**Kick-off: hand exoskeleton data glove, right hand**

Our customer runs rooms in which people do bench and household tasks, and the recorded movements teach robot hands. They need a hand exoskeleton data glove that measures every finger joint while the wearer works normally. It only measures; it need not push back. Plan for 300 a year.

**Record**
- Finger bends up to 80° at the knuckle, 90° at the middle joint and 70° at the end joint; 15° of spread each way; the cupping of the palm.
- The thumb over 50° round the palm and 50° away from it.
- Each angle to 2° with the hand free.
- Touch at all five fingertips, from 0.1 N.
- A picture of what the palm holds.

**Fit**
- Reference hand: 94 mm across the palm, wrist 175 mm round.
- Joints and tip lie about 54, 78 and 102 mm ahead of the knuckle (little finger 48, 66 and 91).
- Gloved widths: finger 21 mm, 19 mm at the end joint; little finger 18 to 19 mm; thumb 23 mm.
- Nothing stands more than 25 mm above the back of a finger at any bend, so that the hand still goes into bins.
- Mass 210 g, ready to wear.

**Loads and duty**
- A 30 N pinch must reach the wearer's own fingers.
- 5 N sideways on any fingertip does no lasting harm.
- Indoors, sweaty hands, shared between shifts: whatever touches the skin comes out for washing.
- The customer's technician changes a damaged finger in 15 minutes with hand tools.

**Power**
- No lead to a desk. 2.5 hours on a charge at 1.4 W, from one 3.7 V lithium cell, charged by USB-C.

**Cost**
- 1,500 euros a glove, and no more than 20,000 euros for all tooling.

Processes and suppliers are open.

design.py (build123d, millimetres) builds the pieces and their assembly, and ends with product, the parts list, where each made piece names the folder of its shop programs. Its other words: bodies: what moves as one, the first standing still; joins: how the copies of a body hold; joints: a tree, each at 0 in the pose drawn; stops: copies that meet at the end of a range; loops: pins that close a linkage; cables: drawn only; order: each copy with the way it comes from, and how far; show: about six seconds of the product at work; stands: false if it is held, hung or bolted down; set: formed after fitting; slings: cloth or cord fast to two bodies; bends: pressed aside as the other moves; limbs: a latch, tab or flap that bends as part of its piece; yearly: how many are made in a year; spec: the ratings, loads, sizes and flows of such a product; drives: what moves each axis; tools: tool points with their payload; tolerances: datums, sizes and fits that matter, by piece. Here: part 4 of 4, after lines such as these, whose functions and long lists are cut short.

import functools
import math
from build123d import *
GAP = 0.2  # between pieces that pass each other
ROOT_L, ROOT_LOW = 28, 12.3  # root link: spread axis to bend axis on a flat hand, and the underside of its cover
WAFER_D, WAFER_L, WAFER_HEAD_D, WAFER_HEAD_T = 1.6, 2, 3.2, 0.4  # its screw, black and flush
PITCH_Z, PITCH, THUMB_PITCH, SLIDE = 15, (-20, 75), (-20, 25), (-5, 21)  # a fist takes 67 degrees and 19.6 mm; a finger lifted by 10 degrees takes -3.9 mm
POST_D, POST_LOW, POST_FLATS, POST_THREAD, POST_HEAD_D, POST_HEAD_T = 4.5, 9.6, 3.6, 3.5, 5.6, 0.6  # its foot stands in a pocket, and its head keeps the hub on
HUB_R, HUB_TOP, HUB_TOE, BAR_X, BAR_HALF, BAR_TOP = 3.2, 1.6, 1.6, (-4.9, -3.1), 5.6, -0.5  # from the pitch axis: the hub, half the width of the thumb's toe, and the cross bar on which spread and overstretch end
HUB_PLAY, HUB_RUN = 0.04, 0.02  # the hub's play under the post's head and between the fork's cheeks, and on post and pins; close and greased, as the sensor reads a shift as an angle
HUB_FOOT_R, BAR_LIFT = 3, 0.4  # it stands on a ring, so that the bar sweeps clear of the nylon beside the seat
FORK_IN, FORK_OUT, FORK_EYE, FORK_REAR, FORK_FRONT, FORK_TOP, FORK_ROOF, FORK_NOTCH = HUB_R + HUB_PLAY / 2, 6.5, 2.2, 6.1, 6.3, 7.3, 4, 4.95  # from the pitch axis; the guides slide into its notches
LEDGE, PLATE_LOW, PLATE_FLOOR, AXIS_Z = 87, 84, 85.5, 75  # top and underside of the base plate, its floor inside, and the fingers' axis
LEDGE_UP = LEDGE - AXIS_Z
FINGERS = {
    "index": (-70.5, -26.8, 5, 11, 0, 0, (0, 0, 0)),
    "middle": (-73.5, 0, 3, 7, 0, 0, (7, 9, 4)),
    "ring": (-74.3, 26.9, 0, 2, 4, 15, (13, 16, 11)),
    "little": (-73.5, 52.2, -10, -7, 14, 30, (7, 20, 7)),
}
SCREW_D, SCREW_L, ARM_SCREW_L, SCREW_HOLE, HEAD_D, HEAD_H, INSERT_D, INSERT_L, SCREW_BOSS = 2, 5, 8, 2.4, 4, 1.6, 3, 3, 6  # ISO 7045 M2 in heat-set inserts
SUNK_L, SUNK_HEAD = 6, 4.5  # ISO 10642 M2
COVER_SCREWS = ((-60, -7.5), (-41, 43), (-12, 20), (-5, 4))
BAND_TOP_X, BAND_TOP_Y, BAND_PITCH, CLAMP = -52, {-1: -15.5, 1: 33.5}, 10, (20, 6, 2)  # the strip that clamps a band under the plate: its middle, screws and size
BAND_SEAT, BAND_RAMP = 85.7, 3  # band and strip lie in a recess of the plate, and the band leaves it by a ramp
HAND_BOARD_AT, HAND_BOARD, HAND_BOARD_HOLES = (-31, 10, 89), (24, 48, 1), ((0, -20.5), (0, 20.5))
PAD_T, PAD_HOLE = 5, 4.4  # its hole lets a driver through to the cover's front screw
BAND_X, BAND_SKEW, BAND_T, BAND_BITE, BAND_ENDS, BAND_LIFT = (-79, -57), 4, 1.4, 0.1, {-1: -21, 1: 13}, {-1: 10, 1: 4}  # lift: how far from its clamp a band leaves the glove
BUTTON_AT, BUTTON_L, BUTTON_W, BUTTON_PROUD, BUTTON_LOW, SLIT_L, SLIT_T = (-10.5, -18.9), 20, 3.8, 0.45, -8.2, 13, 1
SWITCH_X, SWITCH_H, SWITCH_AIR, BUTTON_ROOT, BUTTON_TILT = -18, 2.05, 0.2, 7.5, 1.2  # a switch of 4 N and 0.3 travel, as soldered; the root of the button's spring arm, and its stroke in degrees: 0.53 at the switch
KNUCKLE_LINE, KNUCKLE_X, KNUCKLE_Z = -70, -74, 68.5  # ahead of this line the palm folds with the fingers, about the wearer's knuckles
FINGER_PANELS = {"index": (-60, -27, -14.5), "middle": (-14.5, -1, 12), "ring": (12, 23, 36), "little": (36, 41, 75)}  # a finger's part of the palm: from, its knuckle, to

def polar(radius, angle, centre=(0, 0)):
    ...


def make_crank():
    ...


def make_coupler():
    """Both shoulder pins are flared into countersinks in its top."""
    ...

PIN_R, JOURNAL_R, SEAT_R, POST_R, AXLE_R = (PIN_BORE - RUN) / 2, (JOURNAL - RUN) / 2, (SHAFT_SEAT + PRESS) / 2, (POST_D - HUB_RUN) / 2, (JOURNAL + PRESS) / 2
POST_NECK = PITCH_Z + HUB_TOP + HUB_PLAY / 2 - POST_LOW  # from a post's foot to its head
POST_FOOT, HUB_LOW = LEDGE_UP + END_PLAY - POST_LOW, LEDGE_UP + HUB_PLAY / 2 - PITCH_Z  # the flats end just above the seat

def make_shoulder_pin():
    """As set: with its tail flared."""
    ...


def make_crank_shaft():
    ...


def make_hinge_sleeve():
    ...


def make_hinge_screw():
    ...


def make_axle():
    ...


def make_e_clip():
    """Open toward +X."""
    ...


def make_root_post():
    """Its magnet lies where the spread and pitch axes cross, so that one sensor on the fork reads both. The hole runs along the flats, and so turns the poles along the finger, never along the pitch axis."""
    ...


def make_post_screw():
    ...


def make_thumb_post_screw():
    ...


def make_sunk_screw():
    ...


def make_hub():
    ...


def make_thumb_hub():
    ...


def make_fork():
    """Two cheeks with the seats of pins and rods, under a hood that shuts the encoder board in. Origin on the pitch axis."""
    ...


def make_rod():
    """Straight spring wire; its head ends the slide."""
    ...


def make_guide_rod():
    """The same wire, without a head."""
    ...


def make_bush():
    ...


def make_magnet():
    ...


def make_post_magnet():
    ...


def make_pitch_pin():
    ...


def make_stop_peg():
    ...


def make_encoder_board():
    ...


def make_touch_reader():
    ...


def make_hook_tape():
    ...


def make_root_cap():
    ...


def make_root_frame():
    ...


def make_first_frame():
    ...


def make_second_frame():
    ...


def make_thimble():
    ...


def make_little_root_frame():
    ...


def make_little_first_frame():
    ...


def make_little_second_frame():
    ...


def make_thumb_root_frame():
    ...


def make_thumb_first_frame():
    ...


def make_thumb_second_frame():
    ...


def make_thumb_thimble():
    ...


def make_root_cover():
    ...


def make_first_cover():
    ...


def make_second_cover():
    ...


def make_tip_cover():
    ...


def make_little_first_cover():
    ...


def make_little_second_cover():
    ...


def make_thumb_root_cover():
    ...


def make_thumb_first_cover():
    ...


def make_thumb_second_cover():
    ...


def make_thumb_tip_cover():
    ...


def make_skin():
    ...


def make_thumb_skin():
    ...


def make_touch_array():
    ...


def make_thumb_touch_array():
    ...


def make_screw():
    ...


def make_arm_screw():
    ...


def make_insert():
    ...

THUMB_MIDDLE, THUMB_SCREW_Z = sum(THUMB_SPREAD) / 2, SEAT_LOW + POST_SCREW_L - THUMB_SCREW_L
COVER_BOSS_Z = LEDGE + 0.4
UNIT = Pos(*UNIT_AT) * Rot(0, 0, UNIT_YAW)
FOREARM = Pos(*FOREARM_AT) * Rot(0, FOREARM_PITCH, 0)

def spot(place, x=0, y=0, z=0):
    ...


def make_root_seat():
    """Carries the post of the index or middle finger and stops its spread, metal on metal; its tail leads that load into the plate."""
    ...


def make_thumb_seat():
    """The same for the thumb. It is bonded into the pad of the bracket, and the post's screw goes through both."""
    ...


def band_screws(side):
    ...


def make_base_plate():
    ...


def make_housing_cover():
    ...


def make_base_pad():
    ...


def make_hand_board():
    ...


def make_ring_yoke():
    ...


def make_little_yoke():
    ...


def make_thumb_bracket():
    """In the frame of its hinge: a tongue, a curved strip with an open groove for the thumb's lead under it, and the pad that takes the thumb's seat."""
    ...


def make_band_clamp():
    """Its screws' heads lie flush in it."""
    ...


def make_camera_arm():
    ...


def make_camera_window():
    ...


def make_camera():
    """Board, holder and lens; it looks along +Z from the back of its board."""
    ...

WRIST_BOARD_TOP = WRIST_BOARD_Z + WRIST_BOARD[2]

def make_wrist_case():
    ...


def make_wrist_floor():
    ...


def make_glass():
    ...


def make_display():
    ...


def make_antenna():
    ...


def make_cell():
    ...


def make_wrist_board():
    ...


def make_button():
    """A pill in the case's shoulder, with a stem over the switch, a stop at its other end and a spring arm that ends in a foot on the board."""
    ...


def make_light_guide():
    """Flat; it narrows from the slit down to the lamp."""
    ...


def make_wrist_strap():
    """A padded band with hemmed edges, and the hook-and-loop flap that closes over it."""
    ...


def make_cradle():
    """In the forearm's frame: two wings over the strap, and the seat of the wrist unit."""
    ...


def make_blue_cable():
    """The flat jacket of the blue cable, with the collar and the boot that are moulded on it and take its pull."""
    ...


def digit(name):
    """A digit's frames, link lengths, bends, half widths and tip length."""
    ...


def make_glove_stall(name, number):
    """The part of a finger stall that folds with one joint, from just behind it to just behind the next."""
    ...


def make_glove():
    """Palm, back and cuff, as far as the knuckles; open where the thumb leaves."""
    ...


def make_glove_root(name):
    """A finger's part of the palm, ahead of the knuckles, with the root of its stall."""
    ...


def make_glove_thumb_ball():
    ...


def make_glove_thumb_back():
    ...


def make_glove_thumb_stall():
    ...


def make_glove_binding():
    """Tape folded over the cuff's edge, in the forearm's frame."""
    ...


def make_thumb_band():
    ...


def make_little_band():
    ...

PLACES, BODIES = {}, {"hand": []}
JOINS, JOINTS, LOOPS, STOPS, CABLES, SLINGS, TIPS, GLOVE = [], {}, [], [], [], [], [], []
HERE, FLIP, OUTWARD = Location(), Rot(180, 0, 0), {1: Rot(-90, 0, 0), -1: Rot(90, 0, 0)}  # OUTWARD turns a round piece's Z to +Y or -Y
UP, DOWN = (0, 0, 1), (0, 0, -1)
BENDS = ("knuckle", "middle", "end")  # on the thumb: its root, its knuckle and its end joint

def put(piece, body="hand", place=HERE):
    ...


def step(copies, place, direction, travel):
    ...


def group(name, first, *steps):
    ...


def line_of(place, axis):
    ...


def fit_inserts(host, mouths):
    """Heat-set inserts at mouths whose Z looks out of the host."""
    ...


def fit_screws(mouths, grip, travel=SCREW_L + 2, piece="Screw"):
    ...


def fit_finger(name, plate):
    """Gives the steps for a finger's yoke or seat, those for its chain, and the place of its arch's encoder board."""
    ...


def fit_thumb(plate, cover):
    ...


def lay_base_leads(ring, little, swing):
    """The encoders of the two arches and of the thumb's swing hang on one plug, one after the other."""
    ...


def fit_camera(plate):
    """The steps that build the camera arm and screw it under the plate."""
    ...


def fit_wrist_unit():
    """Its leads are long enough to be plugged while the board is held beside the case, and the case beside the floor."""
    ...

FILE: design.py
def fit_all():
    """Lays out the whole glove, and gives the order of assembly."""
    plate, cover, board = put("Base plate"), put("Housing cover"), put("Hand board", place=Pos(*HAND_BOARD_AT))
    digits = [*(fit_finger(name, plate) for name in FINGERS), fit_thumb(plate, cover)]
    lay_base_leads(*(board_at for _, _, board_at in digits if board_at))
    order = [{"put": [plate]}, *(each for roots, _, _ in digits for each in roots)]

    mouths = [Pos(*HAND_BOARD_AT) * Pos(x, y, 0) for x, y in HAND_BOARD_HOLES]
    order += [fit_inserts(plate, mouths), step(board, HERE, UP, 10), fit_screws(mouths, HAND_BOARD[2]), *fit_camera(plate)]
    order += [*(each for _, chain, _ in digits for each in chain), fit_wrist_unit(), step("@wrist unit", HERE, UP, 20)]
    mouths = [Pos(x, y, COVER_BOSS_Z) * FLIP for x, y in COVER_SCREWS]
    order += [group("cover", cover, fit_inserts(cover, mouths)), step("@cover", HERE, UP, 20), fit_screws(mouths, COVER_BOSS_Z - PLATE_LOW - HEAD_H - GAP)]
    for side, piece in ((-1, "Thumb band"), (1, "Little band")):
        mouths, strip = [Pos(x, y, BAND_SEAT) * FLIP for x, y in band_screws(side)], put("Band clamp", place=Pos(BAND_TOP_X, BAND_TOP_Y[side], BAND_SEAT - BAND_T) * FLIP)
        order += [fit_inserts(plate, mouths), step(put(piece), HERE, DOWN, 10), step(strip, HERE, DOWN, 3), fit_screws(mouths, BAND_T + CLAMP[2], SUNK_L + 2, "Sunk screw")]

    pad, strap = put("Base pad", place=Pos(0, 0, PLATE_LOW - PAD_T)), put("Wrist strap", place=FOREARM)
    glove, back, stall = put("Glove"), put("Glove thumb back", "thumb first link"), put("Glove thumb stall", "thumb second link")
    GLOVE.extend([glove, back, stall, put("Glove binding", place=FOREARM)])
    JOINS.append([back, stall, "sew"])
    SLINGS.extend([[back, "hand", "thumb second link"], [stall, "thumb first link", "thumb second link"]])
    for name in (*FINGERS, "thumb"):  # the panels between the palm and a digit's first link
        panel, ahead = (put("Glove thumb ball"), back) if name == "thumb" else (put(f"Glove {name} root", f"{name} root"), f"Glove {name} knuckle-1")
        GLOVE.append(panel)
        JOINS.extend([[panel, glove, "sew"], [panel, ahead, "sew"]])
        SLINGS.append([panel, "hand", f"{name} first link"])
    JOINS.extend([[pad, plate, "glue"], ["Cradle-1", strap, "glue"], [glove, strap, "clamp"]])  # the wearer draws the strap tight; the bands and the saddles' tapes hook on the glove's nap
    return [*order, step(pad, HERE, DOWN, 10), {"put": [strap], "in_place": "wound"}, {"put": GLOVE, "in_place": "opened"}]


ORDER = fit_all()

if __name__ == "__main__":
    assembly = Compound(children=[
        PLACES["Base plate"][0] * make_base_plate(),  # Base plate-1
        PLACES["Housing cover"][0] * make_housing_cover(),  # Housing cover-1
        PLACES["Hand board"][0] * make_hand_board(),  # Hand board-1
        PLACES["Ring yoke"][0] * make_ring_yoke(),  # Ring yoke-1
        PLACES["Little yoke"][0] * make_little_yoke(),  # Little yoke-1
        PLACES["Thumb bracket"][0] * make_thumb_bracket(),  # Thumb bracket-1
        *[place * piece for piece in [make_root_seat()] for place in PLACES["Root seat"]],  # Root seat
        PLACES["Thumb seat"][0] * make_thumb_seat(),  # Thumb seat-1
        *[place * piece for piece in [make_axle()] for place in PLACES["Axle"]],  # Axle
        *[place * piece for piece in [make_e_clip()] for place in PLACES["E-clip"]],  # E-clip
        *[place * piece for piece in [make_stop_peg()] for place in PLACES["Stop peg"]],  # Stop peg
        *[place * piece for piece in [make_root_post()] for place in PLACES["Root post"]],  # Root post
        *[place * piece for piece in [make_post_screw()] for place in PLACES["Post screw"]],  # Post screw
        PLACES["Thumb post screw"][0] * make_thumb_post_screw(),  # Thumb post screw-1
        *[place * piece for piece in [make_post_magnet()] for place in PLACES["Post magnet"]],  # Post magnet
        *[place * piece for piece in [make_hub()] for place in PLACES["Hub"]],  # Hub
        PLACES["Thumb hub"][0] * make_thumb_hub(),  # Thumb hub-1
        *[place * piece for piece in [make_fork()] for place in PLACES["Fork"]],  # Fork
        *[place * piece for piece in [make_pitch_pin()] for place in PLACES["Pitch pin"]],  # Pitch pin
        *[place * piece for piece in [make_rod()] for place in PLACES["Rod"]],  # Rod
        *[place * piece for piece in [make_guide_rod()] for place in PLACES["Guide rod"]],  # Guide rod
        *[place * piece for piece in [make_bush()] for place in PLACES["Bush"]],  # Bush
        *[place * piece for piece in [make_root_frame()] for place in PLACES["Root frame"]],  # Root frame
        *[place * piece for piece in [make_first_frame()] for place in PLACES["First frame"]],  # First frame
        *[place * piece for piece in [make_second_frame()] for place in PLACES["Second frame"]],  # Second frame
        *[place * piece for piece in [make_thimble()] for place in PLACES["Thimble"]],  # Thimble
        *[place * piece for piece in [make_root_cover()] for place in PLACES["Root cover"]],  # Root cover
        *[place * piece for piece in [make_first_cover()] for place in PLACES["First cover"]],  # First cover
        *[place * piece for piece in [make_second_cover()] for place in PLACES["Second cover"]],  # Second cover
        *[place * piece for piece in [make_tip_cover()] for place in PLACES["Tip cover"]],  # Tip cover
        *[place * piece for piece in [make_root_cap()] for place in PLACES["Root cap"]],  # Root cap
        *[place * piece for piece in [make_touch_array()] for place in PLACES["Touch array"]],  # Touch array
        *[place * piece for piece in [make_skin()] for place in PLACES["Skin"]],  # Skin
        *[place * piece for piece in [make_touch_reader()] for place in PLACES["Touch reader"]],  # Touch reader
        *[place * piece for piece in [make_hook_tape()] for place in PLACES["Hook tape"]],  # Hook tape
        PLACES["Little root frame"][0] * make_little_root_frame(),  # Little root frame-1
        PLACES["Little first frame"][0] * make_little_first_frame(),  # Little first frame-1
        PLACES["Little second frame"][0] * make_little_second_frame(),  # Little second frame-1
        PLACES["Little first cover"][0] * make_little_first_cover(),  # Little first cover-1
        PLACES["Little second cover"][0] * make_little_second_cover(),  # Little second cover-1
        PLACES["Thumb root frame"][0] * make_thumb_root_frame(),  # Thumb root frame-1
        PLACES["Thumb first frame"][0] * make_thumb_first_frame(),  # Thumb first frame-1
        PLACES["Thumb second frame"][0] * make_thumb_second_frame(),  # Thumb second frame-1
        PLACES["Thumb thimble"][0] * make_thumb_thimble(),  # Thumb thimble-1
        PLACES["Thumb root cover"][0] * make_thumb_root_cover(),  # Thumb root cover-1
        PLACES["Thumb first cover"][0] * make_thumb_first_cover(),  # Thumb first cover-1
        PLACES["Thumb second cover"][0] * make_thumb_second_cover(),  # Thumb second cover-1
        PLACES["Thumb tip cover"][0] * make_thumb_tip_cover(),  # Thumb tip cover-1
        PLACES["Thumb touch array"][0] * make_thumb_touch_array(),  # Thumb touch array-1
        PLACES["Thumb skin"][0] * make_thumb_skin(),  # Thumb skin-1
        *[place * piece for piece in [make_crank()] for place in PLACES["Crank"]],  # Crank
        *[place * piece for piece in [make_coupler()] for place in PLACES["Coupler"]],  # Coupler
        *[place * piece for piece in [make_shoulder_pin()] for place in PLACES["Shoulder pin"]],  # Shoulder pin
        *[place * piece for piece in [make_crank_shaft()] for place in PLACES["Crank shaft"]],  # Crank shaft
        *[place * piece for piece in [make_magnet()] for place in PLACES["Magnet"]],  # Magnet
        *[place * piece for piece in [make_encoder_board()] for place in PLACES["Encoder board"]],  # Encoder board
        *[place * piece for piece in [make_hinge_sleeve()] for place in PLACES["Hinge sleeve"]],  # Hinge sleeve
        *[place * piece for piece in [make_hinge_screw()] for place in PLACES["Hinge screw"]],  # Hinge screw
        *[place * piece for piece in [make_insert()] for place in PLACES["Insert"]],  # Insert
        *[place * piece for piece in [make_screw()] for place in PLACES["Screw"]],  # Screw
        *[place * piece for piece in [make_arm_screw()] for place in PLACES["Arm screw"]],  # Arm screw
        *[place * piece for piece in [make_sunk_screw()] for place in PLACES["Sunk screw"]],  # Sunk screw
        PLACES["Camera arm"][0] * make_camera_arm(),  # Camera arm-1
        PLACES["Camera"][0] * make_camera(),  # Camera-1
        PLACES["Camera window"][0] * make_camera_window(),  # Camera window-1
        PLACES["Thumb band"][0] * make_thumb_band(),  # Thumb band-1
        PLACES["Little band"][0] * make_little_band(),  # Little band-1
        *[place * piece for piece in [make_band_clamp()] for place in PLACES["Band clamp"]],  # Band clamp
        PLACES["Base pad"][0] * make_base_pad(),  # Base pad-1
        PLACES["Wrist strap"][0] * make_wrist_strap(),  # Wrist strap-1
        PLACES["Blue cable"][0] * make_blue_cable(),  # Blue cable-1
        PLACES["Cradle"][0] * make_cradle(),  # Cradle-1
        PLACES["Wrist floor"][0] * make_wrist_floor(),  # Wrist floor-1
        PLACES["Wrist case"][0] * make_wrist_case(),  # Wrist case-1
        PLACES["Glass"][0] * make_glass(),  # Glass-1
        PLACES["Display"][0] * make_display(),  # Display-1
        PLACES["Cell"][0] * make_cell(),  # Cell-1
        PLACES["Wrist board"][0] * make_wrist_board(),  # Wrist board-1
        PLACES["Button"][0] * make_button(),  # Button-1
        PLACES["Light guide"][0] * make_light_guide(),  # Light guide-1
        PLACES["Antenna"][0] * make_antenna(),  # Antenna-1
        PLACES["Glove"][0] * make_glove(),  # Glove-1
        PLACES["Glove binding"][0] * make_glove_binding(),  # Glove binding-1
        PLACES["Glove thumb ball"][0] * make_glove_thumb_ball(),  # Glove thumb ball-1
        PLACES["Glove thumb back"][0] * make_glove_thumb_back(),  # Glove thumb back-1
        PLACES["Glove thumb stall"][0] * make_glove_thumb_stall(),  # Glove thumb stall-1
        PLACES["Glove thumb end"][0] * make_glove_stall("thumb", 2),  # Glove thumb end-1
        PLACES["Glove index root"][0] * make_glove_root("index"),  # Glove index root-1
        PLACES["Glove index knuckle"][0] * make_glove_stall("index", 0),  # Glove index knuckle-1
        PLACES["Glove index middle"][0] * make_glove_stall("index", 1),  # Glove index middle-1
        PLACES["Glove index end"][0] * make_glove_stall("index", 2),  # Glove index end-1
        PLACES["Glove middle root"][0] * make_glove_root("middle"),  # Glove middle root-1
        PLACES["Glove middle knuckle"][0] * make_glove_stall("middle", 0),  # Glove middle knuckle-1
        PLACES["Glove middle middle"][0] * make_glove_stall("middle", 1),  # Glove middle middle-1
        PLACES["Glove middle end"][0] * make_glove_stall("middle", 2),  # Glove middle end-1
        PLACES["Glove ring root"][0] * make_glove_root("ring"),  # Glove ring root-1
        PLACES["Glove ring knuckle"][0] * make_glove_stall("ring", 0),  # Glove ring knuckle-1
        PLACES["Glove ring middle"][0] * make_glove_stall("ring", 1),  # Glove ring middle-1
        PLACES["Glove ring end"][0] * make_glove_stall("ring", 2),  # Glove ring end-1
        PLACES["Glove little root"][0] * make_glove_root("little"),  # Glove little root-1
        PLACES["Glove little knuckle"][0] * make_glove_stall("little", 0),  # Glove little knuckle-1
        PLACES["Glove little middle"][0] * make_glove_stall("little", 1),  # Glove little middle-1
        PLACES["Glove little end"][0] * make_glove_stall("little", 2),  # Glove little end-1
    ])


def made(material, finish, *names):
    return {name: {"folder": name.lower().replace(" ", "_"), "material": material, "finish": finish} for name in names}


def named(*endings):
    return [name for name in PLACES if name.lower().endswith(endings)]


def to_end(end, *names):
    return {name: JOINTS[name]["range"][end] for name in names}


def bent(angles, *digits):
    """The joint values at which those digits stand at these angles from the low end of each bend's range."""
    return {f"{name} {bend}": JOINTS[f"{name} {bend}"]["range"][0] + angle for name in digits for bend, angle in zip(BENDS, angles)}


def curled(angles, *fingers):
    """The same for the wearer's own joints: the glove's knuckle turns the first clips about itself, and pitch, slide and first hinge follow."""
    values = {}
    for name in fingers:
        x0, _, z0 = spot(digit(name)[0][0].inverse(), KNUCKLE_X, FINGER_PANELS[name][1], KNUCKLE_Z)
        x, z = polar(math.hypot(ROOT_L - x0, z0), math.degrees(math.atan2(-z0, ROOT_L - x0)) - angles[0], (x0, z0 - PITCH_Z))
        reach = math.sqrt(x * x + z * z - PITCH_Z**2)
        pitch = round(math.degrees(math.atan2(-z, x) - math.atan2(PITCH_Z, reach)), 1)
        values |= {f"{name} pitch": pitch, f"{name} slide": round(reach - ROOT_L, 1), **bent((max(0, round(angles[0] - pitch, 1)), *angles[1:]), name)}
    return values


# A finger goes its whole way once its neighbours have made room
SPREADS = [f"{name} spread" for name in FINGERS]
for number, name in enumerate(SPREADS):
    JOINTS[name]["after"] = {**to_end(0, "little arch", "ring arch"), **to_end(1, *SPREADS[:number]), **to_end(0, *SPREADS[number + 1 :])}
for name in FINGERS:  # its root slides in when it is straight and lifted
    JOINTS[f"{name} slide"]["after"] = to_end(0, f"{name} knuckle")
for name in ("knuckle", "middle", "pitch"):  # and the thumb once it has left the side of the palm
    JOINTS[f"thumb {name}"]["after"] = {**JOINTS[f"thumb {name}"].get("after", {}), "thumb spread": THUMB_MIDDLE}

# The glove is bought as one piece, sewn from stretch knit; it is drawn in panels so that each can fold with its joint
GLOVE_NAME = "sewn glove with long bound cuff, nylon and elastane knit, right hand, size 9"
BAND = {"bought": "elastic hook-and-loop band 22 wide, hemmed and punched", "material": "fabric", "finish": "#222222 fabric"}
TOUCH = {"bought": "tactile array on polyimide film, slit into petals, with flat tail, 0.05 N", "material": "polyimide", "finish": "#b8862b plastic", "grams": 0.1}

# The sizes that set a hub's play are held closer than the rest
CLOSE, THRUST_R = HUB_PLAY / 4, (POST_D + POST_HEAD_D) / 4
TOLERANCES = {
    "Fork": {"datums": [[0, -FORK_IN, FORK_EYE], [0, FORK_OUT - 1, 0]], "features": [{"at": [0, FORK_IN, FORK_EYE], "place": CLOSE}]},
    "Root post": {"datums": [[POST_FLATS / 2, 0, 0], [-POST_R, 0, POST_NECK - 1]], "features": [{"at": [-POST_R, 0, POST_NECK - 1], "size": "h7"}, {"at": [THRUST_R, 0, POST_NECK], "place": CLOSE}]},
    **dict.fromkeys(named("hub"), {"datums": [[THRUST_R, 0, HUB_LOW], [POST_D / 2, 0, 0]], "features": [{"at": [THRUST_R, 0, HUB_TOP], "place": 2 * CLOSE}, {"at": [HUB_R, 0, HUB_TOP / 2], "size": "js8"}]}),
    **dict.fromkeys(named("seat", "yoke"), {"datums": [[-HUB_FOOT_R, 0, LEDGE_UP]], "features": [{"at": [POST_FLATS / 2, 0, POST_LOW], "place": CLOSE}]}),
}

product = {
    "name": "Hand exoskeleton data glove, right hand",
    "yearly": 300,
    "pieces": {
        **made("PA12", "#232325 paint", *named("cover", "thimble"), "Wrist case", "Wrist floor", "Button", "Camera arm"),
        **made("PA12", "#1b1b1c paint", *named("frame"), "Base plate", "Cradle"),
        **made("aluminium 5052-H32", "#232325 anodised", "Crank", "Coupler", "Root cap", "Band clamp"),
        **made("aluminium 6061-T6", "#232325 anodised", *named("yoke", "seat", "hub"), "Fork", "Crank shaft", "Thumb bracket"),
        **made("stainless steel 303", "stainless steel", "Root post", "Pitch pin", "Axle"),
        **made("stainless steel 303", "blackened steel", "Hinge sleeve"),
        **made("stainless spring steel 301", "stainless steel", "Rod", "Guide rod"),
        "Shoulder pin": {"folder": "shoulder_pin", "material": "stainless steel 316", "finish": "blackened steel", "set": True},
        **made("silicone", "#1b1b1c rubber", *named("skin")),
        **made("acrylic", "black plastic", "Camera window"),
        **made("acrylic", "#2a4bff plastic", "Light guide"),
        **made("foam", "black foam", "Base pad"),
        **made("FR4", "black plastic", *named("board")),
        "Screw": {"bought": "ISO7045 M2x5"},  # all screws are set with a locking lacquer that plastics bear
        "Arm screw": {"bought": "ISO7045 M2x8"},
        "Sunk screw": {"bought": "ISO10642 M2x6"},
        "Post screw": {"bought": "ISO10642 M2.5x5"},  # both are stainless, as they lie under a magnet
        "Thumb post screw": {"bought": "ISO10642 M2.5x6"},
        "Hinge screw": {"bought": "wafer-head screw M1.6 x 2, head 3.2 x 0.4", "material": "stainless steel 304", "finish": "blackened steel", "threads": [{"male": True, "d": WAFER_D, "pitch": 0.35, "from": [0, 0, 0], "to": [0, 0, -WAFER_L]}]},
        "Insert": {"bought": "INSERT M2x3"},
        "Magnet": {"bought": "MAGNET 3x0.5"},  # of the kind that is magnetised across its diameter
        "Post magnet": {"bought": "MAGNET 2x3"},
        "Bush": {"bought": "plain bush 2 x 3.5 x 3, self-lubricating acetal compound", "material": "acetal (POM)", "finish": "#3a3a3a plastic"},
        "Stop peg": {"bought": "ISO2338 2x6"},
        "E-clip": {"bought": "DIN6799 2.3"},
        "Hook tape": {"bought": "self-adhesive micro hook tape 12 x 5", "material": "fabric", "finish": "#222222 fabric"},
        "Thumb band": BAND,
        "Little band": BAND,
        "Touch reader": {"bought": "read-out module of the tactile array, 6 x 3.6, I2C, 3.3 V 3 mA", "material": "FR4", "finish": "black plastic"},
        "Touch array": TOUCH,
        "Thumb touch array": TOUCH,
        "Camera": {"bought": "USB camera module 20 x 11, 150 degree lens, 3.3 V 0.3 W", "material": "PC", "finish": "black plastic", "grams": 3},
        "Display": {"bought": "OLED display module 42 x 25, SPI, 3.3 V 0.05 W", "material": "glass", "finish": "black plastic", "grams": 3},
        "Antenna": {"bought": "foil antenna 2.4 GHz, 22 x 4, with coaxial lead", "material": "polyimide", "finish": "black plastic", "grams": 0.1},
        "Glass": {"bought": "cover glass 48.6 x 30.2 x 0.8, black back print", "material": "glass", "finish": "gloss black paint"},
        "Cell": {"bought": "lithium pouch cell 123040, 3.7 V, 1.4 Ah, 12 x 30 x 42, with protection circuit and thermistor", "finish": "aluminium", "grams": 27},
        "Blue cable": {"bought": "flat cable 6 x 1.8, six cores, polyurethane jacket, with moulded collar and boot", "material": "TPU", "finish": "#1446f0 rubber", "grams": 2},
        "Wrist strap": {"bought": "hook-and-loop strap 25 wide", "material": "fabric", "finish": "#222222 fabric"},
        **{name: {"bought": GLOVE_NAME, "material": "fabric", "finish": "#151515 fabric"} for name in PLACES if name.startswith("Glove")},
    },
    "tolerances": TOLERANCES,
    "bodies": BODIES,
    "joins": JOINS,
    "joints": list(JOINTS.values()),
    "stops": STOPS,
    "loops": LOOPS,
    "slings": SLINGS,
    "bends": [["Glove thumb back-1", "Thumb root frame-1"], ["Glove thumb ball-1", "Thumb root frame-1"], ["Glove thumb ball-1", "Thumb second frame-1"], ["Glove little root-1", "Root frame-3"], ["Glove little root-1", "First frame-3"]],  # clips press the loose knit aside
    "limbs": [{"name": "record", "of": "Button-1", "box": [[-30, -25, WRIST_BOARD_TOP], [BUTTON_ROOT - 0.5, -15, 1]], **line_of(UNIT * Pos(BUTTON_ROOT, BUTTON_AT[1], BUTTON_LOW + 0.4), (0, -1, 0)), "range": [0, BUTTON_TILT], "with": ["Light guide-1"]}],
    "drives": [],  # the wearer's hand moves every axis
    "tools": TIPS,  # no payload of its own: a grip goes through skin and thimble into the wearer's finger
    # Rails. VBUS: USB-C, 5 V, 0.7 A, feeds the charger, and VSYS through a Schottky diode. VBAT: the cell, 3.7 V, through a 1.1 A resettable fuse.
    # VSYS: VBUS while it is plugged, so that the cell charges without a load; else VBAT through a transistor.
    # +3V3 of the wrist board, 0.21 A (0.4 A while it sends), from VSYS: processor with radio, display (ribbon lead), lamp and button.
    # HAND: VSYS through a transistor and the blue cable. A long press of the button cuts it and sends the processor to sleep.
    # +3V3 of the hand board, 0.17 A, from HAND: camera 90 mA, 23 encoders of 2 mA, five touch readers of 3 mA, controller and inertial sensor 20 mA.
    # Each digit has an I2C bus of four wires (supply, ground, clock, data) that goes from board to board: the root's encoder, which reads spread and pitch,
    # three bend encoders, each with its own address, and the touch reader. A sixth bus has the encoders of the two arches and of the thumb's swing.
    # The slide needs no sensor: it follows from pitch and knuckle. The camera's USB pair and the controller's serial lines go on through the blue cable.
    # There is no motor, brake or stop button.
    # A flex is drawn as a cord of its thickness. It is bonded to the frames up to each loop and from the next link's web on, so that its solder joints take no pull; the adhesive is not drawn
    "cables": CABLES,
    "order": ORDER,
    "show": [
        {"move": {**to_end(0, "little arch", "ring arch"), **curled((-8, 0, 0), *FINGERS), **dict(zip(SPREADS, (10, 1, -8, -16))), "thumb swing": 22, "thumb spread": -8}, "seconds": 1.2},
        {"move": {**curled((90, 80, 35), *FINGERS), **dict(zip(SPREADS, (-3, -3, -2, 0))), **bent((8, 12, 55), "thumb"), "thumb swing": 6, "thumb spread": 0, "thumb pitch": 6, "thumb slide": 4}, "seconds": 1.6},
        {"move": {**curled((20, 30, 15), *FINGERS), **dict(zip(SPREADS, (2, 0, -2, -4))), **bent((5, 5, 20), "thumb"), "thumb swing": 0, "thumb spread": 10, "thumb pitch": 0, "thumb slide": 0}, "seconds": 1},
        {"move": {**curled((43, 47.5, 22), "index"), **bent((15, 14, 30), "thumb"), "thumb swing": -8, "thumb spread": 17, "ring arch": 0, "little arch": -2}, "seconds": 1.2},
        {"move": {name: 0 for name, each in JOINTS.items() if "range" in each}, "seconds": 1.2},
    ],
    "stands": False,
    "spec": {"grams": 210, "volts": 3.7, "watts": 1.4, "run_hours": 2.5},
}
